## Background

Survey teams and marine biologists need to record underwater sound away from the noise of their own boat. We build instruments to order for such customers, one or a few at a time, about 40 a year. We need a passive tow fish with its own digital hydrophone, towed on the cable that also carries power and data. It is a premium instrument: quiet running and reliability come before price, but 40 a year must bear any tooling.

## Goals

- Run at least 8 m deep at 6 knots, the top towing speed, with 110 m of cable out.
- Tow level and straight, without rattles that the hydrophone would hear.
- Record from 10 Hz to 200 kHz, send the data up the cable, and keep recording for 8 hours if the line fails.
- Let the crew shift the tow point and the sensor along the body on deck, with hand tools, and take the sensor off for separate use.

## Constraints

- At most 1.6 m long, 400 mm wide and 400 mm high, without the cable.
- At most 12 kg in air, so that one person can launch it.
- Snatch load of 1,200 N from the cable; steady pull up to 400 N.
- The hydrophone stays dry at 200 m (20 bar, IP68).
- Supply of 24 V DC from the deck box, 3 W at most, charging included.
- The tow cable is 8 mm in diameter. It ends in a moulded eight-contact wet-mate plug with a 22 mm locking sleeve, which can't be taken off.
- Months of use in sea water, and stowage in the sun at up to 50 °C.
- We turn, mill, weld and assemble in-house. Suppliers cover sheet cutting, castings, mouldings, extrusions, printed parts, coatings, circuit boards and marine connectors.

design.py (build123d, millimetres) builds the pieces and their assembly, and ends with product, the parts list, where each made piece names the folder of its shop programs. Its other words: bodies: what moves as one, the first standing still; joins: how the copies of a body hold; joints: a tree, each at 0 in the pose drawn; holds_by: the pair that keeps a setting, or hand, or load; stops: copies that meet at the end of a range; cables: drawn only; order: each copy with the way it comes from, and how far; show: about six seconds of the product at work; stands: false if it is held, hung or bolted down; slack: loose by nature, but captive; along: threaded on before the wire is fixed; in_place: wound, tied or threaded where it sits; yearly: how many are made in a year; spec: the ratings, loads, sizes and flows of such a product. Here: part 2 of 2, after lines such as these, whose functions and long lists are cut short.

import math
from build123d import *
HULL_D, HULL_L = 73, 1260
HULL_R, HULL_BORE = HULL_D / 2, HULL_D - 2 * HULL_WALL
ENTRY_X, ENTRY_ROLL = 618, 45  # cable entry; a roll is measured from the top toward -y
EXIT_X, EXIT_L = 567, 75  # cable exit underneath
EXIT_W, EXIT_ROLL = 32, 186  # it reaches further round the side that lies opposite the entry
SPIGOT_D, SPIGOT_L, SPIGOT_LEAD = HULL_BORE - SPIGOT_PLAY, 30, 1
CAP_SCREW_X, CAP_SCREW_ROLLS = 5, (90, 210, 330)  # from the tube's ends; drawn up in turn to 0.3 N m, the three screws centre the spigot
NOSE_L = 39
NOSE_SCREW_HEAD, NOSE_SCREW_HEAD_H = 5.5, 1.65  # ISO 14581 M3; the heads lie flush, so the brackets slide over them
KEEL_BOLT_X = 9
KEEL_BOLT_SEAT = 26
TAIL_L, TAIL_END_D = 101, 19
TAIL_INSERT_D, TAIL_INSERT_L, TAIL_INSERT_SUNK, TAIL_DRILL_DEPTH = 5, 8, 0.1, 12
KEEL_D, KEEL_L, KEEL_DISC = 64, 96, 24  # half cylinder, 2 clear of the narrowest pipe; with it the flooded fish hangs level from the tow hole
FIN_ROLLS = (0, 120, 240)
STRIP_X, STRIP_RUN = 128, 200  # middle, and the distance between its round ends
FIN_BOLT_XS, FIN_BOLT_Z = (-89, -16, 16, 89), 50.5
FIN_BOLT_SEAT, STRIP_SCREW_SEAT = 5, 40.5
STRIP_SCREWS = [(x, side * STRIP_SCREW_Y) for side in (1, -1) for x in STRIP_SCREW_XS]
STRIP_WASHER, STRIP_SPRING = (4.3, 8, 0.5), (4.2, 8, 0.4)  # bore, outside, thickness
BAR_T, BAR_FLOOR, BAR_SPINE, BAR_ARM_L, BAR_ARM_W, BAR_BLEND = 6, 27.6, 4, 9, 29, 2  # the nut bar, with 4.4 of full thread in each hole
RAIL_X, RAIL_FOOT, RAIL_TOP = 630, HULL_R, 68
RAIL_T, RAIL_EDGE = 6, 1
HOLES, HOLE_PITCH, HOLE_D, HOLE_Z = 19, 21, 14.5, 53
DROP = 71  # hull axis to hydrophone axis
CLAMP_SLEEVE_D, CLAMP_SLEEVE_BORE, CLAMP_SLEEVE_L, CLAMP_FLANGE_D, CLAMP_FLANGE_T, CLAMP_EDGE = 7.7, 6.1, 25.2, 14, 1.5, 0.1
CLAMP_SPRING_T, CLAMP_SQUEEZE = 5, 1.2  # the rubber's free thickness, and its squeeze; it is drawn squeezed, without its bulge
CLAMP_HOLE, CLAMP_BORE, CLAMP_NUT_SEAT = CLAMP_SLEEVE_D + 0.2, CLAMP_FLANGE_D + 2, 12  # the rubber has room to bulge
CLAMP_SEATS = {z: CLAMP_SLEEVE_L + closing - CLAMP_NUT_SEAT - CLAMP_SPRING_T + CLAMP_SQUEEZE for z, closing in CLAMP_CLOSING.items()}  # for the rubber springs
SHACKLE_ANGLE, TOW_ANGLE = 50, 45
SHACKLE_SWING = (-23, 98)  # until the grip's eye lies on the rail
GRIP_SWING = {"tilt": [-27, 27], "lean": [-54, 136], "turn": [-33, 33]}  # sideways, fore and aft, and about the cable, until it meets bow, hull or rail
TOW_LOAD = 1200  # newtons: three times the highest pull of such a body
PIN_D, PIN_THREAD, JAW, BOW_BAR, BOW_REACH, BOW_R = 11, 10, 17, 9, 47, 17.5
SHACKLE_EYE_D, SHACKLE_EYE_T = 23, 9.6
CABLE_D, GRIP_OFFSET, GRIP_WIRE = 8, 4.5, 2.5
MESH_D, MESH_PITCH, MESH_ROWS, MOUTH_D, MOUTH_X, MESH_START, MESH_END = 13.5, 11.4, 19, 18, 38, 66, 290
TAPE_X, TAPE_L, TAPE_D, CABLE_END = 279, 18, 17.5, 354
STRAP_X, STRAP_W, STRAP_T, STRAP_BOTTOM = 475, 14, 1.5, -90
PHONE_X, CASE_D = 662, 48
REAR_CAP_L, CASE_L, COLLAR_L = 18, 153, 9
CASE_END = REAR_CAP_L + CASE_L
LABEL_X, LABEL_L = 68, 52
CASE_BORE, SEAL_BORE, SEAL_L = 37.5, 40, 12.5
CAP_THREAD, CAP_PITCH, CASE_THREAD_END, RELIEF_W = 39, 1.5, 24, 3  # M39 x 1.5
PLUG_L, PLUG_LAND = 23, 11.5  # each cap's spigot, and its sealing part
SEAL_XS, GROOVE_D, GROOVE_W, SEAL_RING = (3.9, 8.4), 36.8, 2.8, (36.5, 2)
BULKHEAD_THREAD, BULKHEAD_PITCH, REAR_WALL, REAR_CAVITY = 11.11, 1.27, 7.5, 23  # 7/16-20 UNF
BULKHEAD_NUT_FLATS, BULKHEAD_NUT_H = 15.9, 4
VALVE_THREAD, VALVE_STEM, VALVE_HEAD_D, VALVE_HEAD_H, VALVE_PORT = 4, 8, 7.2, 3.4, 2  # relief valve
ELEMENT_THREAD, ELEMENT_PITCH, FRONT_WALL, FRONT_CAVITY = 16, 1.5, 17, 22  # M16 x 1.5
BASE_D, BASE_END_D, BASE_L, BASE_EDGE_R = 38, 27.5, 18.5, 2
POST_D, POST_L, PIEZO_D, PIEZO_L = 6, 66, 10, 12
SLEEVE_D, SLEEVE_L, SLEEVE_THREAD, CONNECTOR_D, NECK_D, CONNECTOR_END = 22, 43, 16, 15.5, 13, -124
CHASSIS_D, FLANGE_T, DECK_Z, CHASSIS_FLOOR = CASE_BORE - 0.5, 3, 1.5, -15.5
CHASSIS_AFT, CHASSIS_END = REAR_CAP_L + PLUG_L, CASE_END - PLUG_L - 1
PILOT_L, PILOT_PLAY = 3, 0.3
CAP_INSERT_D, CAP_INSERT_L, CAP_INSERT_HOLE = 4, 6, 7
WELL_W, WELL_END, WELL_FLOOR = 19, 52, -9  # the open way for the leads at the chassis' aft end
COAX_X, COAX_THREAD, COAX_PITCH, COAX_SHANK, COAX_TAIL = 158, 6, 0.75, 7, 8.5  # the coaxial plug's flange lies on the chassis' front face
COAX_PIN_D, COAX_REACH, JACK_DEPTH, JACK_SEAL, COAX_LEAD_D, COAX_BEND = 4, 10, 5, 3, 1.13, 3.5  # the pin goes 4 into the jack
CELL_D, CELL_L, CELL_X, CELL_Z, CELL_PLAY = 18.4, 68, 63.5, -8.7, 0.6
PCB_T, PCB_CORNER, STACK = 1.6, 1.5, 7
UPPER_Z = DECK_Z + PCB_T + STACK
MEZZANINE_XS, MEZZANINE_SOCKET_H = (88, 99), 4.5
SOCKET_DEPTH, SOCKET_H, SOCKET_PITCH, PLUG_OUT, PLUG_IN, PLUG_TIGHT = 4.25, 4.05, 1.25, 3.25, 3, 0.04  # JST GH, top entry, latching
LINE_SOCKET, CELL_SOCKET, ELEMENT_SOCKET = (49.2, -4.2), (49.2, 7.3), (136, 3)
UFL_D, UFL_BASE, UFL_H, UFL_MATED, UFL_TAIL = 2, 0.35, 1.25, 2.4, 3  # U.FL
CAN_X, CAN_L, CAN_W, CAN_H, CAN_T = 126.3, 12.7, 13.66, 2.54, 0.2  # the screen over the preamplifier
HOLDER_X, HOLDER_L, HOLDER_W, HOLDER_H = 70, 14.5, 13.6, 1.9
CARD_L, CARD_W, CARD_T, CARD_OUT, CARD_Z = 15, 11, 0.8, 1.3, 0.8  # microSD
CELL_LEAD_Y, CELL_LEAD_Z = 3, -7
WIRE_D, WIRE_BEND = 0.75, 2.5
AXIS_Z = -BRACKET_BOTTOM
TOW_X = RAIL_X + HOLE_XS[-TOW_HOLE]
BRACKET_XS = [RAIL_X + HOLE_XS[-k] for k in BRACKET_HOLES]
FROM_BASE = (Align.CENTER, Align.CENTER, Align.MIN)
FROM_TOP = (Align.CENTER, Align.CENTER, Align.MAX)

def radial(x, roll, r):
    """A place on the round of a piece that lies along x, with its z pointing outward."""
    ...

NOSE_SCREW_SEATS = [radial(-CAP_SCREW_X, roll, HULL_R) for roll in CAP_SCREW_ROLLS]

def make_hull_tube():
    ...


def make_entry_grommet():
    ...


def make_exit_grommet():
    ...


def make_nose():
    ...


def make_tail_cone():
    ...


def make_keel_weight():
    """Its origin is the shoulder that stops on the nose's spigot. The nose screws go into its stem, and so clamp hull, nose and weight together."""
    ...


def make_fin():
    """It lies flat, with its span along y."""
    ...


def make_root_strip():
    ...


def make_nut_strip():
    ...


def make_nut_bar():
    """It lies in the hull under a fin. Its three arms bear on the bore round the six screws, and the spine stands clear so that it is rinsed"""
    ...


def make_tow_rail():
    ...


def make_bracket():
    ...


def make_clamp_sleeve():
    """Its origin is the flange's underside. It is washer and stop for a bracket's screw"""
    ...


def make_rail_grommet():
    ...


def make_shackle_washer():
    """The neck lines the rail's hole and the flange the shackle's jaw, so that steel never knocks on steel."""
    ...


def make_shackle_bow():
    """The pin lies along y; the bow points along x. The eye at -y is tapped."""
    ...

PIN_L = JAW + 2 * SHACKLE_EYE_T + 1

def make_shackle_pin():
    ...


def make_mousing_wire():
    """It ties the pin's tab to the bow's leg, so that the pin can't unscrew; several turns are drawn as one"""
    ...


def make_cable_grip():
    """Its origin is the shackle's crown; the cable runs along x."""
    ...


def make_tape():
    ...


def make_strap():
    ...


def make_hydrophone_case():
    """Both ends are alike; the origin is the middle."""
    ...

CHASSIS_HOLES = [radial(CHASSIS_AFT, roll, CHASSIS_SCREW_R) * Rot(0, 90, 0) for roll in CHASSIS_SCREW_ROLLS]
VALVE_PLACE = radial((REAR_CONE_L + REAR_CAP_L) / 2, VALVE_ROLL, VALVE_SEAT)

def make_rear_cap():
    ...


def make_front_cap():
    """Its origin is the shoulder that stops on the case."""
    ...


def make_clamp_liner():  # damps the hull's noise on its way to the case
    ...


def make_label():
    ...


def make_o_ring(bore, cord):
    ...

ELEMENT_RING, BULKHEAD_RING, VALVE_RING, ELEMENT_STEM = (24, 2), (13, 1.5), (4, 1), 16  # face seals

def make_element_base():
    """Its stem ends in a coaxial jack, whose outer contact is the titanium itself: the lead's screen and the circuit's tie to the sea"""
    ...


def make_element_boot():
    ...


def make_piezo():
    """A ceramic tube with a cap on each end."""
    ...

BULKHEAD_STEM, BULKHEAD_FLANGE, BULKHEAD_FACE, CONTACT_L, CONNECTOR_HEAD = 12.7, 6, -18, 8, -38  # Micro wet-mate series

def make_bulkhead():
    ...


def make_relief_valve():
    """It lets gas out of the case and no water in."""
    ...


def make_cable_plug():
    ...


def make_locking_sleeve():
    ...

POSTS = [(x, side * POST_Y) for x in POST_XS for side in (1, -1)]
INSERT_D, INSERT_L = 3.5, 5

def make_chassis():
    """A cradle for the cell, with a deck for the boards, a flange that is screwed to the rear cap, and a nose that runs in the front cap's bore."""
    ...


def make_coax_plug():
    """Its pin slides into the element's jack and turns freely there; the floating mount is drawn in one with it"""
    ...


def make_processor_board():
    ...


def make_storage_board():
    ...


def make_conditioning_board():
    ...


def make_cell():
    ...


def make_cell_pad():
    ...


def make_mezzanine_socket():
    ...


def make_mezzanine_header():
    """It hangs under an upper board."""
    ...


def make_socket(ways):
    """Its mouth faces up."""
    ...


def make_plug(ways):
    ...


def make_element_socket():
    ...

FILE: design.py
def make_element_plug():
    with BuildPart() as plug:
        with Locations((0, 0, UFL_BASE)):
            Cylinder(UFL_D / 2 + 0.5, UFL_MATED - UFL_BASE, align=FROM_BASE)
        with Locations((0, 0, UFL_MATED)):
            Box(UFL_TAIL, 1.8, 1.6, align=(Align.MIN, Align.CENTER, Align.MAX))
        Cylinder((UFL_D - PLUG_TIGHT) / 2, UFL_H, align=FROM_BASE, mode=Mode.SUBTRACT)
    return plug.part


def make_screen_can():
    with BuildPart() as can:
        Box(CAN_L, CAN_W, CAN_H, align=FROM_BASE)
        Box(CAN_L - 2 * CAN_T, CAN_W - 2 * CAN_T, CAN_H - CAN_T, align=FROM_BASE, mode=Mode.SUBTRACT)
    return can.part


def make_card_holder():
    """Its locking lid is drawn shut and in one with it"""
    with BuildPart() as holder:
        Box(HOLDER_L, HOLDER_W, HOLDER_H, align=(Align.MIN, Align.CENTER, Align.MIN))
        with Locations((0, 0, CARD_Z)):
            Box(CARD_L - CARD_OUT, CARD_W - PLUG_TIGHT, CARD_T, align=(Align.MIN, Align.CENTER, Align.MIN), mode=Mode.SUBTRACT)
    return holder.part


def make_memory_card():
    with BuildPart() as card:
        Box(CARD_L, CARD_W, CARD_T, align=(Align.MIN, Align.CENTER, Align.MIN))
        fillet(card.edges().filter_by(Axis.Z), 0.8)
    return card.part


# ======================================================================= fasteners

KEY = {4: 3, 6: 5}
HEAD_D = {4: 7, 6: 10}


def shank(d, length):
    with BuildPart(mode=Mode.PRIVATE) as rod:
        Cylinder(d / 2, length, align=FROM_TOP)
        chamfer(rod.edges().sort_by(Axis.Z)[0], min(0.12 * d, 0.6))
    return rod.part


def key_socket(across, top):
    with BuildSketch(mode=Mode.PRIVATE) as hexagon:
        RegularPolygon(across / 2, 6, major_radius=False)
    return Pos(0, 0, top) * hexagon.sketch


def make_cap_screw(d, length):
    with BuildPart() as screw:
        Cylinder(HEAD_D[d] / 2, d, align=FROM_BASE)
        chamfer(screw.edges().sort_by(Axis.Z)[-1], 0.09 * d)
        add(shank(d, length))
        extrude(key_socket(KEY[d], d), amount=-0.55 * d, mode=Mode.SUBTRACT)
    return screw.part


def make_domed_screw(d, length, head_d, head_h, key):
    with BuildPart() as screw:
        with BuildSketch(Plane.XZ):
            with BuildLine():
                Polyline((0.22 * head_d, head_h), (0, head_h), (0, 0), (head_d / 2, 0), (head_d / 2, 0.2 * head_h))
                RadiusArc((0.22 * head_d, head_h), (head_d / 2, 0.2 * head_h), 0.55 * head_d)
            make_face()
        revolve(axis=Axis.Z)
        add(shank(d, length))
        extrude(key_socket(key, head_h), amount=-0.6 * head_h, mode=Mode.SUBTRACT)
    return screw.part


def make_countersunk_screw(d, length, head_d, head_h, key):
    with BuildPart() as screw:
        Cylinder(head_d / 2, head_h, align=FROM_TOP)
        Cone(d / 2, d / 2 + head_h, head_h, align=FROM_TOP, mode=Mode.INTERSECT)
        add(shank(d, length))
        extrude(key_socket(key, 0), amount=-0.35 * d, mode=Mode.SUBTRACT)
    return screw.part


def make_thin_nut(d, across, height):
    with BuildPart() as nut:
        extrude(key_socket(across, 0), amount=height)
        Hole(d / 2)
    return nut.part


def make_lock_nut(d):
    across, hexagon, height = {4: (7, 3.2, 5), 6: (10, 5.2, 7)}[d]
    with BuildPart() as nut:
        with BuildSketch():
            RegularPolygon(across / 2, 6, major_radius=False)
        extrude(amount=hexagon)
        Cylinder(0.47 * across, height, align=FROM_BASE)
        fillet(nut.edges().sort_by(Axis.Z)[-1], 0.08 * across)
        Hole(d / 2)
    return nut.part


def make_ring(bore, outside, thickness):
    with BuildPart() as ring:
        Cylinder(outside / 2, thickness, align=FROM_BASE)
        Hole(bore / 2)
    return ring.part


def make_insert(d, outside, length):
    with BuildPart() as insert:
        Cylinder(outside / 2, length, align=FROM_TOP)
        Hole(d / 2)
    return insert.part


SPACER_STUD, SPACER_TAP = 6, 5


def make_spacer():
    with BuildPart() as spacer:
        extrude(key_socket(4.5, 0), amount=STACK)
        add(shank(2.5, SPACER_STUD))
        with Locations((0, 0, STACK)):
            Hole(2.5 / 2, SPACER_TAP)
    return spacer.part


# ======================================================================= places

HULL = Pos(0, 0, AXIS_Z)
NOSE = HULL * Pos(HULL_L, 0, 0)
PHONE = HULL * Pos(PHONE_X, 0, -DROP)
ELEMENT = PHONE * Pos(CASE_END + COLLAR_L, 0, 0)
PIN = HULL * Pos(TOW_X, 0, HOLE_Z)
SHACKLE = PIN * Rot(0, -SHACKLE_ANGLE, 0)
GRIP = SHACKLE * Pos(BOW_REACH, 0, 0) * Rot(0, SHACKLE_ANGLE - TOW_ANGLE, 0)
FINS = [HULL * radial(STRIP_X, roll, 0) for roll in FIN_ROLLS]
HEAD_SIDES = [fin * Rot(0, 0, turn) for fin, turn in zip(FINS, (180, 0, 180))]  # +y of each is the side of the bolts' heads
TO_Y, TO_MINUS_Y, TO_X = Rot(-90, 0, 0), Rot(90, 0, 0), Rot(0, 90, 0)
STRIP_SEATS = [fin * Pos(x, y, STRIP_SCREW_SEAT) for fin in FINS for x, y in STRIP_SCREWS]
CLAMP_NUTS = [HULL * Pos(x, -CLAMP_NUT_SEAT, z) * TO_MINUS_Y for x in BRACKET_XS for z in CLAMP_SEATS]
CLAMP_FLANGES = [HULL * Pos(x, seat + CLAMP_SPRING_T - CLAMP_SQUEEZE, z) * TO_Y for x in BRACKET_XS for z, seat in CLAMP_SEATS.items()]
NUT_TURN = Rot(0, 0, 30)
DECK, UPPER = PHONE * Pos(0, 0, DECK_Z + PCB_T), PHONE * Pos(0, 0, UPPER_Z + PCB_T)
LINE_PLACE, CELL_PLACE, ELEMENT_PLACE = DECK * Pos(*LINE_SOCKET), DECK * Pos(*CELL_SOCKET), UPPER * Pos(*ELEMENT_SOCKET)
HOLDER = UPPER * Pos(HOLDER_X - HOLDER_L / 2, 0, 0)

if __name__ == "__main__":
    fin, root_strip, nut_strip, bracket, washer = make_fin(), make_root_strip(), make_nut_strip(), make_bracket(), make_shackle_washer()
    fin_bolt, fin_nut, strip_screw = make_cap_screw(4, 16), make_lock_nut(4), make_cap_screw(4, 16)
    nut_bar, strip_washer, strip_spring = make_nut_bar(), make_ring(*STRIP_WASHER), make_ring(*STRIP_SPRING)
    bracket_screw, lock_nut = make_cap_screw(6, 35), make_lock_nut(6)
    clamp_sleeve, clamp_spring, rail_grommet = make_clamp_sleeve(), make_ring(CLAMP_SLEEVE_D, CLAMP_FLANGE_D, CLAMP_SPRING_T - CLAMP_SQUEEZE), make_rail_grommet()
    tail_screw, nose_screw, chassis_screw = make_domed_screw(4, 10, 7.6, 2.2, 2.5), make_countersunk_screw(3, 25, NOSE_SCREW_HEAD, NOSE_SCREW_HEAD_H, 2), make_domed_screw(3, 8, 5.7, 1.65, 2)
    board_screw, spacer, insert = make_domed_screw(2.5, 5, 4.7, 1.4, 1.5), make_spacer(), make_insert(2.5, INSERT_D, INSERT_L)
    tail_insert, cap_insert = make_insert(4, TAIL_INSERT_D, TAIL_INSERT_L), make_insert(3, CAP_INSERT_D, CAP_INSERT_L)
    seal, liner = make_o_ring(*SEAL_RING), make_clamp_liner()
    mezzanine_socket, mezzanine_header = make_mezzanine_socket(), make_mezzanine_header()
    assembly = Compound(children=[
        HULL * make_hull_tube(),  # Hull tube-1
        HULL * radial(ENTRY_X, ENTRY_ROLL, 0) * make_entry_grommet(),  # Entry grommet-1
        HULL * radial(EXIT_X, EXIT_ROLL, 0) * make_exit_grommet(),  # Exit grommet-1
        NOSE * make_nose(),  # Nose-1
        HULL * make_tail_cone(),  # Tail cone-1
        NOSE * Pos(-SPIGOT_L, 0, 0) * make_keel_weight(),  # Keel weight-1
        NOSE * Pos(KEEL_BOLT_X, KEEL_BOLT_SEAT, 0) * TO_Y * make_cap_screw(6, 60),  # Keel bolt-1
        NOSE * Pos(KEEL_BOLT_X, -KEEL_BOLT_SEAT, 0) * TO_MINUS_Y * NUT_TURN * lock_nut,  # Keel nut-1
        *[NOSE * seat * nose_screw for seat in NOSE_SCREW_SEATS],  # Nose screw
        *[HULL * radial(CAP_SCREW_X, roll, SPIGOT_D / 2 - TAIL_INSERT_SUNK) * tail_insert for roll in CAP_SCREW_ROLLS],  # Tail insert
        *[HULL * radial(CAP_SCREW_X, roll, HULL_R) * tail_screw for roll in CAP_SCREW_ROLLS],  # Tail screw
        *[place * TO_MINUS_Y * fin for place in FINS],  # Fin
        *[place * root_strip for place in HEAD_SIDES],  # Root strip
        *[place * Rot(0, 0, 180) * nut_strip for place in HEAD_SIDES],  # Nut strip
        *[place * Pos(x, FIN_BOLT_SEAT, FIN_BOLT_Z) * TO_Y * fin_bolt for place in HEAD_SIDES for x in FIN_BOLT_XS],  # Fin bolt
        *[place * Pos(x, -FIN_BOLT_SEAT, FIN_BOLT_Z) * TO_MINUS_Y * NUT_TURN * fin_nut for place in HEAD_SIDES for x in FIN_BOLT_XS],  # Fin nut
        *[place * nut_bar for place in FINS],  # Nut bar
        *[seat * strip_washer for seat in STRIP_SEATS],  # Strip washer
        *[seat * Pos(0, 0, STRIP_WASHER[2]) * strip_spring for seat in STRIP_SEATS],  # Strip spring washer
        *[seat * Pos(0, 0, STRIP_WASHER[2] + STRIP_SPRING[2]) * strip_screw for seat in STRIP_SEATS],  # Strip screw
        HULL * Pos(RAIL_X, 0, 0) * make_tow_rail(),  # Tow rail-1
        *[HULL * Pos(x, 0, 0) * bracket for x in BRACKET_XS],  # Bracket
        *[HULL * Pos(x, 0, HOLE_Z) * TO_Y * rail_grommet for x in BRACKET_XS],  # Rail grommet
        *[place * clamp_sleeve for place in CLAMP_FLANGES],  # Clamp sleeve
        *[place * Pos(0, 0, CLAMP_SQUEEZE - CLAMP_SPRING_T) * clamp_spring for place in CLAMP_FLANGES],  # Clamp rubber
        *[place * Pos(0, 0, CLAMP_FLANGE_T) * bracket_screw for place in CLAMP_FLANGES],  # Bracket screw
        *[place * NUT_TURN * lock_nut for place in CLAMP_NUTS],  # Bracket nut
        PHONE * Pos(REAR_CAP_L + CASE_L / 2, 0, 0) * make_hydrophone_case(),  # Hydrophone case-1
        PHONE * make_rear_cap(),  # Rear cap-1
        PHONE * Pos(CASE_END, 0, 0) * make_front_cap(),  # Front cap-1
        *[PHONE * Pos(end + way * x, 0, 0) * TO_X * seal for end, way in ((REAR_CAP_L, 1), (CASE_END, -1)) for x in SEAL_XS],  # Cap seal
        *[HULL * Pos(x, 0, -DROP) * liner for x in BRACKET_XS],  # Clamp liner
        PHONE * Pos(LABEL_X + LABEL_L / 2, 0, 0) * make_label(),  # Label-1
        ELEMENT * make_element_base(),  # Element base-1
        ELEMENT * Pos(BASE_L, 0, 0) * make_element_boot(),  # Element boot-1
        ELEMENT * Pos(BASE_L + POST_L, 0, 0) * make_piezo(),  # Piezo ceramic-1
        ELEMENT * Pos(0.4 * ELEMENT_RING[1], 0, 0) * TO_X * make_o_ring(*ELEMENT_RING),  # Element seal-1
        PHONE * make_bulkhead(),  # Bulkhead connector-1
        PHONE * Pos(-0.4 * BULKHEAD_RING[1], 0, 0) * TO_X * make_o_ring(*BULKHEAD_RING),  # Bulkhead seal-1
        PHONE * Pos(REAR_WALL, 0, 0) * TO_X * make_thin_nut(BULKHEAD_THREAD, BULKHEAD_NUT_FLATS, BULKHEAD_NUT_H),  # Bulkhead nut-1
        PHONE * VALVE_PLACE * make_relief_valve(),  # Relief valve-1
        PHONE * VALVE_PLACE * Pos(0, 0, 0.4 * VALVE_RING[1]) * make_o_ring(*VALVE_RING),  # Valve seal-1
        PHONE * make_cable_plug(),  # Cable plug-1
        PHONE * make_locking_sleeve(),  # Locking sleeve-1
        PHONE * make_chassis(),  # Chassis-1
        *[PHONE * hole * cap_insert for hole in CHASSIS_HOLES],  # Cap insert
        *[PHONE * hole * Pos(0, 0, FLANGE_T) * chassis_screw for hole in CHASSIS_HOLES],  # Chassis screw
        PHONE * Pos(COAX_X, 0, 0) * make_coax_plug(),  # Coax plug-1
        PHONE * Pos(COAX_X - FLANGE_T, 0, 0) * Rot(0, -90, 0) * make_thin_nut(COAX_THREAD, 10, 3),  # Coax nut-1
        *[PHONE * Pos(x, y, DECK_Z) * insert for x, y in POSTS],  # Insert
        PHONE * Pos(CELL_X, 0, CELL_Z) * make_cell(),  # Cell-1
        PHONE * Pos(CELL_X + CELL_L / 2, 0, DECK_Z) * make_cell_pad(),  # Cell pad-1
        PHONE * Pos(0, 0, DECK_Z) * make_processor_board(),  # Processor board-1
        PHONE * Pos(0, 0, UPPER_Z) * make_storage_board(),  # Storage board-1
        PHONE * Pos(0, 0, UPPER_Z) * make_conditioning_board(),  # Conditioning board-1
        *[DECK * Pos(x, y, 0) * spacer for x, y in POSTS],  # Spacer
        *[UPPER * Pos(x, y, 0) * board_screw for x, y in POSTS],  # Board screw
        *[DECK * Pos(x, 0, 0) * mezzanine_socket for x in MEZZANINE_XS],  # Mezzanine socket
        *[DECK * Pos(x, 0, STACK) * mezzanine_header for x in MEZZANINE_XS],  # Mezzanine header
        LINE_PLACE * make_socket(8),  # Line socket-1
        LINE_PLACE * make_plug(8),  # Line plug-1
        CELL_PLACE * make_socket(3),  # Cell socket-1
        CELL_PLACE * make_plug(3),  # Cell plug-1
        ELEMENT_PLACE * make_element_socket(),  # Element socket-1
        ELEMENT_PLACE * make_element_plug(),  # Element plug-1
        UPPER * Pos(CAN_X, 0, 0) * make_screen_can(),  # Screen can-1
        HOLDER * make_card_holder(),  # Card holder-1
        HOLDER * Pos(-CARD_OUT, 0, CARD_Z) * make_memory_card(),  # Memory card-1
        HULL * Pos(STRAP_X, 0, 0) * make_strap(),  # Strap-1
        *[PIN * Rot(0, 0, turn) * Pos(-RAIL_T / 2, 0, 0) * washer for turn in (90, -90)],  # Shackle washer
        SHACKLE * make_shackle_bow(),  # Shackle bow-1
        SHACKLE * Pos(0, JAW / 2 + SHACKLE_EYE_T, 0) * TO_Y * make_shackle_pin(),  # Shackle pin-1
        SHACKLE * make_mousing_wire(),  # Mousing wire-1
        GRIP * make_cable_grip(),  # Cable grip-1
        GRIP * Pos(TAPE_X, 0, GRIP_OFFSET) * make_tape(),  # Tape-1
    ])


# ======================================================================= product


def at(place, x=0, y=0, z=0):
    return [round(v, 3) for v in (place * Pos(x, y, z)).position]


def way(place, x, y, z):
    return [round(v, 4) for v in ((place * Pos(x, y, z)).position - place.position).normalized()]


def run(body, place, *rows):
    """Points of a cable, each (x, y, z) and its direction, in the given place."""
    return [[body, at(place, *point), way(place, *direction)] for point, direction in rows]


def copies(name, first, last):
    return [f"{name}-{k}" for k in range(first, last + 1)]


def put(names, direction, travel):
    return {"put": [names] if isinstance(names, str) else names, "from": list(direction), "travel": travel}


def thread(male, d, pitch, start, end):
    return {"male": male, "d": d, "pitch": pitch, "from": list(start), "to": list(end)}


def along_x(male, d, pitch, start, end):
    return thread(male, d, pitch, (start, 0, 0), (end, 0, 0))


def a4(name):
    return {"bought": name, "material": "stainless steel 316", "finish": "stainless steel"}


def made(folder, material, finish, **more):
    return {"folder": folder, "material": material, "finish": finish, **more}


def bought(name, material, finish, **more):
    return {"bought": name, "material": material, "finish": finish, **more}


FORE, AFT, PORT, STARBOARD, UP, DOWN = (1, 0, 0), (-1, 0, 0), (0, 1, 0), (0, -1, 0), (0, 0, 1), (0, 0, -1)
STEEL, ACETAL, BLACK = "stainless steel 316", "acetal (POM)", "black plastic"
ELEMENT_NAME = "hydrophone element 10 Hz to 200 kHz, piezoelectric, potted on an M16x1.5 titanium base with two spanner holes, with a coaxial jack in its stem and locking compound on its thread"
PLUG_NAME = "wet-mate inline plug of the MCIL8F pattern with locking sleeve, 8 contacts, 300 V 5 A, moulded on the tow cable"


def fin_steps(k):
    head, nut, out = way(HEAD_SIDES[k], *PORT), way(HEAD_SIDES[k], *STARBOARD), way(FINS[k], *UP)
    return [{"group": f"fin {k + 1}", "steps": [{"put": [f"Nut strip-{k + 1}"]}, put(copies("Fin nut", 4 * k + 1, 4 * k + 4), nut, 20), put(f"Fin-{k + 1}", head, 20),
                                                put(f"Root strip-{k + 1}", head, 20), put(copies("Fin bolt", 4 * k + 1, 4 * k + 4), head, 30)]},
            put(f"Nut bar-{k + 1}", AFT, STRIP_X + STRIP_RUN / 2), put(f"@fin {k + 1}", out, 30),  # with this fin down, the bar lies in the pipe by its weight
            *[put(copies(name, 6 * k + 1, 6 * k + 6), out, 40) for name in ("Strip washer", "Strip spring washer", "Strip screw")]]


def clamp_steps(k):
    return [{"group": f"sleeve {k}", "steps": [{"put": [f"Clamp sleeve-{k}"]}, put(f"Clamp rubber-{k}", STARBOARD, 30)]}, put(f"@sleeve {k}", PORT, 40)]


def over_the_edge(place, y):
    """A wire's way up from the chassis' well, over the board's aft edge and down into its plug."""
    top = SOCKET_H + PLUG_OUT
    return run("fish", place, ((-2 * WIRE_BEND, y, top), UP), ((-WIRE_BEND, y, top + WIRE_BEND), FORE), ((0, y, top), DOWN))


def line_wire(k):
    """From the connector's contact k to the line plug's."""
    y = (3.5 - k) * SOCKET_PITCH
    return [*run("fish", PHONE * radial(BULKHEAD_STEM, 45 * k - 67.5, 1.5), ((0, 0, 0), FORE)),
            *run("fish", PHONE, ((CHASSIS_AFT - PILOT_L, 0.8 * (LINE_SOCKET[1] + y), 2), FORE)), *over_the_edge(LINE_PLACE, y)]


def radial_steps(name, travel):
    return [put(f"{name}-{k + 1}", way(Rot(roll, 0, 0), *UP), travel) for k, roll in enumerate(CAP_SCREW_ROLLS)]


product = {
    "name": "Tow fish with smart hydrophone",
    "yearly": 40,
    "pieces": {
        "Hull tube": made("hull_tube", STEEL, "#cf5635 paint"),
        "Nose": made("nose", ACETAL, "#4b4b4b plastic"),
        "Tail cone": made("tail_cone", ACETAL, "#565656 plastic"),
        "Keel weight": made("keel_weight", STEEL, "stainless steel"),
        "Fin": made("fin", "HDPE", "#333333 plastic"),
        "Root strip": made("root_strip", ACETAL, "#707070 plastic"),
        "Nut strip": made("nut_strip", ACETAL, "#707070 plastic"),
        "Nut bar": made("nut_bar", STEEL, "stainless steel", threads=[thread(False, 4, 0.7, (x, y, BAR_FLOOR), (x, y, math.sqrt((HULL_BORE / 2) ** 2 - y**2))) for x, y in STRIP_SCREWS]),
        "Tow rail": made("tow_rail", STEEL, "black paint"),
        "Bracket": made("bracket", ACETAL, "#505050 plastic"),
        "Clamp sleeve": made("clamp_sleeve", STEEL, "stainless steel"),
        "Shackle washer": made("shackle_washer", ACETAL, BLACK),
        "Hydrophone case": made("hydrophone_case", ACETAL, "#262626 plastic", threads=[
            along_x(False, CAP_THREAD, CAP_PITCH, end * (CASE_L / 2 - SEAL_L), end * (CASE_L / 2 - CASE_THREAD_END)) for end in (1, -1)]),
        "Rear cap": made("rear_cap", ACETAL, "#262626 plastic", threads=[along_x(True, CAP_THREAD, CAP_PITCH, REAR_CAP_L + PLUG_L, REAR_CAP_L + PLUG_LAND + RELIEF_W),
                                                                        along_x(False, BULKHEAD_THREAD, BULKHEAD_PITCH, 0, REAR_WALL)]),
        "Front cap": made("front_cap", "titanium grade 2", "titanium", threads=[along_x(True, CAP_THREAD, CAP_PITCH, -PLUG_L, -PLUG_LAND - RELIEF_W),
                                                                              along_x(False, ELEMENT_THREAD, ELEMENT_PITCH, COLLAR_L, COLLAR_L - FRONT_WALL)]),
        "Chassis": made("chassis", "PA12", "white plastic"),
        "Processor board": made("processor_board", "FR4", "green plastic"),
        "Storage board": made("storage_board", "FR4", "green plastic"),
        "Conditioning board": made("conditioning_board", "FR4", "green plastic"),
        "Keel bolt": a4("ISO4762 M6x60"),
        "Keel nut": a4("ISO7040 M6"),
        "Nose screw": bought("countersunk screw ISO 14581 M3x25, A4, blackened, with locking compound", STEEL, "blackened steel", threads=[thread(True, 3, 0.5, (0, 0, -25), (0, 0, -2))]),
        "Tail screw": a4("ISO7380 M4x10 with locking compound"),
        "Tail insert": a4("INSERT M4x8"),
        "Fin bolt": a4("ISO4762 M4x16"),
        "Fin nut": a4("ISO10511 M4"),
        "Strip screw": a4("ISO4762 M4x16 with locking compound"),
        "Strip washer": a4("small washer ISO 7092, 4.3 x 8 x 0.5, A4"),
        "Strip spring washer": a4("disc spring washer DIN 2093, 8 x 4.2 x 0.4, stainless, 0.2 of cone, 240 N when flat"),  # drawn pressed flat
        "Bracket screw": a4("ISO4762 M6x35"),
        "Bracket nut": a4("ISO7040 M6"),
        "Clamp rubber": bought("rubber washer 7.5 x 14, 5 thick when free, EPDM, 70 Shore A", "rubber EPDM", "black rubber"),  # it hugs its sleeve, and so stays on it
        "Rail grommet": bought("rubber grommet for a 14.5 hole in 6 mm plate, bore 8, EPDM", "rubber EPDM", "black rubber"),
        "Chassis screw": a4("ISO7380 M3x8 with locking patch"),
        "Board screw": a4("ISO7380 M2.5x5 with locking patch"),
        "Insert": {"bought": "INSERT M2.5x5"},
        "Cap insert": {"bought": "INSERT M3x6"},
        "Spacer": bought("hexagon spacer M2.5 x 7, male and female, with locking patch", "brass", "brass", threads=[
            thread(True, 2.5, 0.45, (0, 0, 0), (0, 0, -SPACER_STUD)), thread(False, 2.5, 0.45, (0, 0, STACK), (0, 0, STACK - SPACER_TAP))]),
        "Cap seal": bought("ORING 36.5x2", "rubber NBR", "black rubber"),
        "Element seal": bought("ORING 24x2", "rubber NBR", "black rubber"),
        "Bulkhead seal": bought("ORING 13x1.5", "rubber NBR", "black rubber"),
        "Valve seal": bought("ORING 4x1", "rubber NBR", "black rubber"),
        "Relief valve": bought("miniature pressure relief valve M4, 316, opens at 1 bar, tight against 30 bar from outside, with locking patch", STEEL, "stainless steel", threads=[
            thread(True, VALVE_THREAD, 0.7, (0, 0, 0), (0, 0, -VALVE_STEM))]),
        # Bonded to the connector's stem, the nut is drawn harder onto the cap's tapped wall if the connector tries to unscrew
        "Bulkhead nut": bought("thin nut 7/16-20 UNF, 316, with locking compound", STEEL, "stainless steel", threads=[
            thread(False, BULKHEAD_THREAD, BULKHEAD_PITCH, (0, 0, 0), (0, 0, BULKHEAD_NUT_H))]),
        **{f"{opening} grommet": bought("L-section edge trim, EPDM, cut to length", "rubber EPDM", "black rubber") for opening in ("Entry", "Exit")},
        "Clamp liner": bought("EPDM rubber band 45 x 25 x 1", "rubber EPDM", "black rubber"),
        "Label": bought("blank silver shrink-sleeve label, 52 long", "PET", "#d8d8d8 plastic", flexible=True),
        "Element base": bought(ELEMENT_NAME, "titanium grade 2", "titanium", threads=[along_x(True, ELEMENT_THREAD, ELEMENT_PITCH, 0, -ELEMENT_STEM)]),
        "Element boot": bought(ELEMENT_NAME, "polyurethane", "#dfdf5c plastic", grams=24),
        "Piezo ceramic": bought(ELEMENT_NAME, "ceramic", "silver", grams=3),
        "Bulkhead connector": bought("wet-mate bulkhead connector of the MCBH8M pattern, 8 contacts, 300 V 5 A, 7/16-20 UNF, with 28 AWG leads", STEEL, "stainless steel", grams=35, threads=[
            along_x(True, BULKHEAD_THREAD, BULKHEAD_PITCH, 0, BULKHEAD_STEM), along_x(True, SLEEVE_THREAD, 1.5, -BULKHEAD_FLANGE - 1, BULKHEAD_FACE + 1)]),
        "Cable plug": bought(PLUG_NAME, "rubber CR", "#2b2b2b plastic", grams=40),
        "Locking sleeve": bought(PLUG_NAME, ACETAL, "#e50000 plastic", threads=[along_x(False, SLEEVE_THREAD, 1.5, -BULKHEAD_FLANGE - 2, BULKHEAD_FACE)]),
        "Cell": bought("lithium-ion cell 18650, 3.6 V 3.4 Ah, with protection circuit, NTC thermistor and lead", "steel", "blue plastic", grams=49),
        "Cell pad": bought("self-adhesive foam tape 6 x 1.5", "foam", "black foam"),
        "Mezzanine socket": bought("board-to-board socket 2 x 5, 1.27 mm, 1 A", "PBT", BLACK, grams=0.3),
        "Mezzanine header": bought("board-to-board header 2 x 5, 1.27 mm, 1 A", "PBT", BLACK, grams=0.3),
        **{f"{lead} socket": bought(f"JST GH socket BM0{ways}B-GHS-TBT, 50 V 1 A", "PA6", "white plastic") for lead, ways in (("Line", 8), ("Cell", 3))},
        **{f"{lead} plug": bought(f"JST GH plug GHR-0{ways}V-S, keyed and latching, 50 V 1 A", "PA6", "white plastic") for lead, ways in (("Line", 8), ("Cell", 3))},
        "Element socket": bought("coaxial socket U.FL-R-SMT-1", "brass", "gold"),
        "Element plug": bought("coaxial plug U.FL-LP-068, for 1.13 mm lead", "brass", "gold"),
        "Coax plug": bought("slide-on coaxial panel plug for blind mating, floating 0.5 mm in its M6x0.75 bush, gold plated, with 1.13 mm lead", "brass", "gold", threads=[
            along_x(True, COAX_THREAD, COAX_PITCH, 0, -COAX_SHANK)]),

        "Coax nut": a4("ISO4035 M6x0.75 with locking compound"),  # only snug, 0.3 N m: the compound holds it
        "Screen can": bought("board-level screening can BMI-S-101, tinned", "steel", "tin"),
        "Card holder": bought("microSD holder with locking lid, Molex 47219-2001", "PBT", "stainless steel", grams=0.4),
        "Memory card": bought("industrial microSD card, 64 GB", "PC", BLACK, grams=0.3),
        "Strap": bought("releasable cable tie strap 14 x 400, UV black", "PA6", BLACK),
        "Shackle bow": bought("bow shackle 3/8 inch, 316, working load 7 kN", STEEL, "stainless steel", threads=[
            thread(False, PIN_THREAD, 1.5, (0, -JAW / 2, 0), (0, -JAW / 2 - SHACKLE_EYE_T, 0))]),
        "Shackle pin": bought("screw pin M10 of the shackle, 316", STEEL, "stainless steel", threads=[thread(True, PIN_THREAD, 1.5, (0, 0, -PIN_L), (0, 0, -JAW - SHACKLE_EYE_T))]),
        "Mousing wire": bought("soft locking wire 0.8, 316", STEEL, "stainless steel"),
        "Cable grip": bought("woven wire cable grip with single eye, for 8 mm cable, 316, breaking load 5 kN", STEEL, "stainless steel", grams=60),
        "Tape": bought("PVC electrical tape 18 mm", "PVC", BLACK),
    },
    "bodies": {"fish": ["Hull tube-1"], "shackle": ["Shackle bow-1", "Shackle pin-1", "Mousing wire-1"], "grip": ["Cable grip-1", "Tape-1"]},
    "joins": [
        # TIG with 316L rod and argon in the pipe: one unbroken 2 mm fillet right round the rail's foot, which shuts the sea out from under it. It is laid in
        # back-steps on alternate sides, on a strongback; the weldment is then straightened to 1 mm, pickled, passivated and coated. The bead is left off
        ["Tow rail-1", "Hull tube-1", "weld"],
        *[[b, "Hull tube-1", "clamp"] for b in copies("Bracket", 1, 2)],
        *[[b, liner, "clamp"] for b, liner in zip(copies("Bracket", 1, 2), copies("Clamp liner", 1, 2))],
        *[[sleeve, "Hydrophone case-1", "press"] for sleeve in ("Clamp liner-1", "Clamp liner-2", "Label-1")],  # the liners are stretched on and the label is shrunk on
        *[[f"{opening} grommet-1", "Hull tube-1", "glue"] for opening in ("Entry", "Exit")],
        ["Cell pad-1", "Cell-1", "glue"],
        *[[insert, host, "press"] for name, count, host in (("Insert", 4, "Chassis-1"), ("Cap insert", 2, "Rear cap-1"), ("Tail insert", 3, "Tail cone-1"))
          for insert in copies(name, 1, count)],  # knurled, and sunk in hot
        *[[socket, "Processor board-1", "solder"] for socket in ("Line socket-1", "Cell socket-1", "Mezzanine socket-1", "Mezzanine socket-2")],
        *[[part, "Storage board-1", "solder"] for part in ("Mezzanine header-1", "Card holder-1")],
        *[[part, "Conditioning board-1", "solder"] for part in ("Mezzanine header-2", "Element socket-1", "Screen can-1")],
        ["Memory card-1", "Card holder-1", "press"],  # the lid presses it onto the contact springs
        *[[f"{lead} plug-1", f"{lead} socket-1", "press"] for lead in ("Line", "Cell", "Element")],
        ["Strap-1", "Hull tube-1", "tie"],
        ["Mousing wire-1", "Shackle bow-1", "tie"],
        ["Mousing wire-1", "Shackle pin-1", "tie"],
        ["Tape-1", "Cable grip-1", "tie"],  # wound on, and held by its adhesive too
    ],
    # Nothing is driven: the vessel pulls. Depth and the hydrophone's place are set on deck, by moving the shackle's pin and the brackets'
    # upper screws, with their grommets, to others of the rail's 19 holes; these two settings are sizes here (TOW_HOLE, BRACKET_HOLES) and no joints
    "joints": [
        {"name": "shackle pin", "type": "hinge", "on": "fish", "moves": "shackle", "at": at(PIN), "axis": list(STARBOARD), "range": list(SHACKLE_SWING), "holds_by": "load"},
        # Eye and bow are two links of a chain: the eye also slides round the bow, and so swings further sideways than a ball at the crown
        {"name": "grip eye", "type": "ball", "on": "shackle", "moves": "grip", "at": at(GRIP), "axis": way(GRIP, *FORE), "range": GRIP_SWING, "slack": True, "holds_by": "load"},
    ],
    "stops": [{"joint": "shackle pin", "at": end, "between": ["Cable grip-1", "Tow rail-1"]} for end in SHACKLE_SWING],
    # Supply: the deck box gives 24 V, 0.125 A at most (12 V will do on a short cable), through the tow cable, the wet-mate connector and the line plug to the processor board's fuse.
    # There a step-down converter makes 5 V, 0.6 A; it feeds the charger (cell 3.6 V, set to 0.1 A, thermistor on the cell plug) and the system rail, which the cell
    # takes over through a switch when the line fails. The 5 V rail itself holds that switch open, so only the charger can feed the cell.
    # A second step-down converter makes 3.3 V, 0.3 A, for processor, Ethernet and memory card.
    # The conditioning board makes its own 3.3 V and 1.8 V, 30 mA, while the processor enables it.
    # On and off: the line's voltage switches the hydrophone on. Without the line it stays on only while the processor holds it on to record, with the data link shut down; when that ends,
    # or the cell is down to 3.4 V, the processor closes its files and lets go. Switched off, as it is built and shipped, it takes 15 uA from the cell.
    # The element reaches the screened preamplifier through its jack, the coaxial plug and lead, and the element plug. That screen is the circuit's only
    # tie to the sea, since the deck box's output floats. Ethernet shares the tow cable. There is no motor, brake, fan or stop button.
    "cables": [
        {"d": CABLE_D, "finish": "#2ef905 plastic", "through": [
            *run("fish", HULL, ((PHONE_X + CONNECTOR_END, 0, -DROP), AFT), ((STRAP_X, 0, -DROP), AFT), ((425, 16, -88), (-1, 0.5, -0.35)), ((355, 36, -93), (-1, 0.05, 0.02)),
                 ((300, 26, -84), (-1, -0.6, 0.45)), ((279, -2, -66), (0, -1, 0.6)), ((300, -30, -48), (1, -0.6, 0.42)), ((365, -38, -39), (1, 0.1, 0)),
                 ((STRAP_X, -5, -49), (1, 0.15, -0.05)), ((520, 0, -49), (1, 0, 0.12)), ((562, 0, -34), (1, -0.1, 0.8)),
                 ((ENTRY_X, -25, 25), (1, -0.45, 0.8)), ((690, -29, 63), (1, 0.12, 0.57))),
            *run("grip", GRIP, ((10, 6.5, 17), (1, 0.05, -0.45)), ((MOUTH_X + 12, 0, GRIP_OFFSET), FORE), ((CABLE_END, 0, GRIP_OFFSET), FORE))]},
        *[{"d": WIRE_D, "finish": f"{colour} plastic", "through": line_wire(k)}  # plus, minus, time pulse, two Ethernet pairs, minus
          for k, colour in enumerate(("red", "black", "yellow", "green", "white", "orange", "white", "black"))],
        *[{"d": WIRE_D, "finish": colour, "through": [  # the cell's plus, minus and thermistor
            *run("fish", PHONE * Pos(0, pin * WIRE_D, 0), ((CELL_X, CELL_LEAD_Y - 1, CELL_LEAD_Z), AFT), ((WELL_END, CELL_LEAD_Y, CELL_LEAD_Z + 1), (-1, 0.2, 0.2))),
            *run("fish", CELL_PLACE, ((-2 * WIRE_BEND, pin * SOCKET_PITCH, -2), UP)), *over_the_edge(CELL_PLACE, pin * SOCKET_PITCH)]}
          for pin, colour in ((-1, "red plastic"), (0, "black plastic"), (1, "yellow plastic"))],
        *[{"d": WIRE_D, "finish": colour, "through": run(  # the ceramic's inner electrode to the jack's pin, and its outer one, a screen, to the titanium
            "fish", ELEMENT * Pos(0, pin, 0), ((BASE_L + POST_L, 0, 0), AFT), ((JACK_DEPTH + JACK_SEAL - ELEMENT_STEM, 0, 0), AFT))}
          for pin, colour in ((-0.5, "white plastic"), (0.5, "black plastic"))],
        {"d": COAX_LEAD_D, "finish": "grey plastic", "through": [  # coaxial lead: signal and screen
            *run("fish", PHONE * Pos(COAX_X - COAX_TAIL, 0, 0), ((0, 0, 0), AFT), ((-COAX_BEND, 0, COAX_BEND), UP)),
            *run("fish", ELEMENT_PLACE * Pos(UFL_TAIL, 0, UFL_MATED - 0.8), ((COAX_BEND, 0, 0), AFT), ((0, 0, 0), AFT))]},
    ],
    "order": [
        {"put": ["Hull tube-1"]}, put("Tow rail-1", UP, 20),  # welded, pickled and passivated, then coated
        {"put": ["Entry grommet-1", "Exit grommet-1"], "in_place": "threaded"},  # bent into their openings
        *fin_steps(0), *fin_steps(1), *fin_steps(2),
        {"group": "tail", "steps": [{"put": ["Tail cone-1"]}, *radial_steps("Tail insert", 15)]},
        put("@tail", AFT, 40), *radial_steps("Tail screw", 20),
        {"group": "nose", "steps": [{"put": ["Nose-1"]}, put("Keel weight-1", AFT, 60), put("Keel nut-1", STARBOARD, 20), put("Keel bolt-1", PORT, 80)]},
        put("@nose", FORE, SPIGOT_L + KEEL_L + 10), *radial_steps("Nose screw", 35),
        put(copies("Rail grommet", 1, 2), PORT, 20), put("Bracket-1", FORE, 640), put("Bracket-2", FORE, 510),
        {"group": "element", "steps": [{"put": ["Element base-1", "Element boot-1", "Piezo ceramic-1"]}, put("Element seal-1", AFT, 20)]},
        {"group": "chassis", "steps": [{"put": ["Chassis-1"]}, put(copies("Insert", 1, 4), UP, 25), put("Coax nut-1", UP, 25), put("Coax plug-1", FORE, 15)]},
        {"group": "processor", "steps": [{"put": ["Processor board-1"]}, put(["Line socket-1", "Cell socket-1", *copies("Mezzanine socket", 1, 2)], UP, 10)]},
        {"group": "storage", "steps": [{"put": ["Storage board-1"]}, put("Mezzanine header-1", DOWN, 10), put("Card holder-1", UP, 10), put("Memory card-1", AFT, 20)]},
        {"group": "conditioning", "steps": [{"put": ["Conditioning board-1"]}, put("Mezzanine header-2", DOWN, 10), put(["Element socket-1", "Screen can-1"], UP, 10)]},
        {"group": "bulkhead", "steps": [{"put": ["Bulkhead connector-1"]}, put("Bulkhead seal-1", FORE, 20)]},
        {"group": "valve", "steps": [{"put": ["Relief valve-1"]}, put("Valve seal-1", STARBOARD, 15)]},
        # The element's thread gets activator and medium-strength locking compound, which also keeps the titanium from galling, and cures for a day
        {"group": "front", "steps": [{"put": ["Front cap-1"]}, put("Cap seal-3", AFT, 30), put("Cap seal-4", AFT, 30), put("@element", FORE, 20)]},
        {"group": "hydrophone", "steps": [
            {"put": ["Rear cap-1"]}, put(copies("Cap insert", 1, 2), FORE, 10), put("Cap seal-1", FORE, 30), put("Cap seal-2", FORE, 30),
            put("@bulkhead", AFT, 20), put("Bulkhead nut-1", FORE, 40),  # the leads' contacts go into the line plug after the nut
            put("@chassis", FORE, 15), put(copies("Chassis screw", 1, 2), FORE, 15), put("Cell-1", UP, 40), put("Cell pad-1", UP, 30),
            put("@processor", UP, 30), put(copies("Spacer", 1, 4), UP, 30), put("@storage", UP, 20), put("@conditioning", UP, 20), put(copies("Board screw", 1, 4), UP, 20),
            put(["Element plug-1", "Line plug-1", "Cell plug-1"], UP, 15),  # all three in the open
            put("Hydrophone case-1", FORE, 160), put("@front", FORE, 35), put("@valve", PORT, 20),  # the caps take 5 N m; the valve goes in after the vacuum test
            {"put": ["Clamp liner-1", "Clamp liner-2", "Label-1"], "in_place": "wound"}]},  # slid over the end, stretched or still unshrunk
        put("@hydrophone", FORE, 220),
        *[step for k in range(1, 5) for step in clamp_steps(k)], put(copies("Bracket nut", 1, 4), STARBOARD, 30), put(copies("Bracket screw", 1, 4), PORT, 50),
        put("Shackle washer-1", STARBOARD, 20), put("Shackle washer-2", PORT, 20),
        {"group": "tow line", "steps": [{"put": ["Shackle bow-1"]}, {"put": ["Cable grip-1"], "along": "Shackle bow-1"}, {"put": ["Tape-1"], "in_place": "wound"}]},
        put("@tow line", UP, 40), put("Shackle pin-1", PORT, 50), {"put": ["Mousing wire-1"], "in_place": "tied"},
        put(["Cable plug-1", "Locking sleeve-1"], AFT, 40),  # the plug is first fed through the hull's two openings
        {"put": ["Strap-1"], "in_place": "tied"},
    ],
    "show": [
        {"move": {"shackle pin": 45, "grip eye.lean": -20}, "seconds": 1.2},
        {"move": {"shackle pin": -16, "grip eye.lean": 5}, "seconds": 1.6},
        {"move": {"shackle pin": -8, "grip eye.tilt": 20, "grip eye.turn": 12}, "seconds": 1},
        {"move": {"grip eye.tilt": -20, "grip eye.turn": -12}, "seconds": 1.2},
        {"move": {"shackle pin": 0, "grip eye.tilt": 0, "grip eye.lean": 0, "grip eye.turn": 0}, "seconds": 1},
    ],
    "stands": False,
    "spec": {
        "grams": 9600,
        "size": [TAIL_L + HULL_L + NOSE_L, None, None],
        "loads": [{"on": "Shackle bow-1", "newtons": TOW_LOAD, "way": way(GRIP, *FORE), "at": at(GRIP)},
                  {"in": "Hydrophone case-1", "bar": 20}],
        "ip": 68,  # the hydrophone; the hull floods
        "volts": 24,
        "watts": 3,  # while the cell charges
        "run_hours": 8,
    },
}
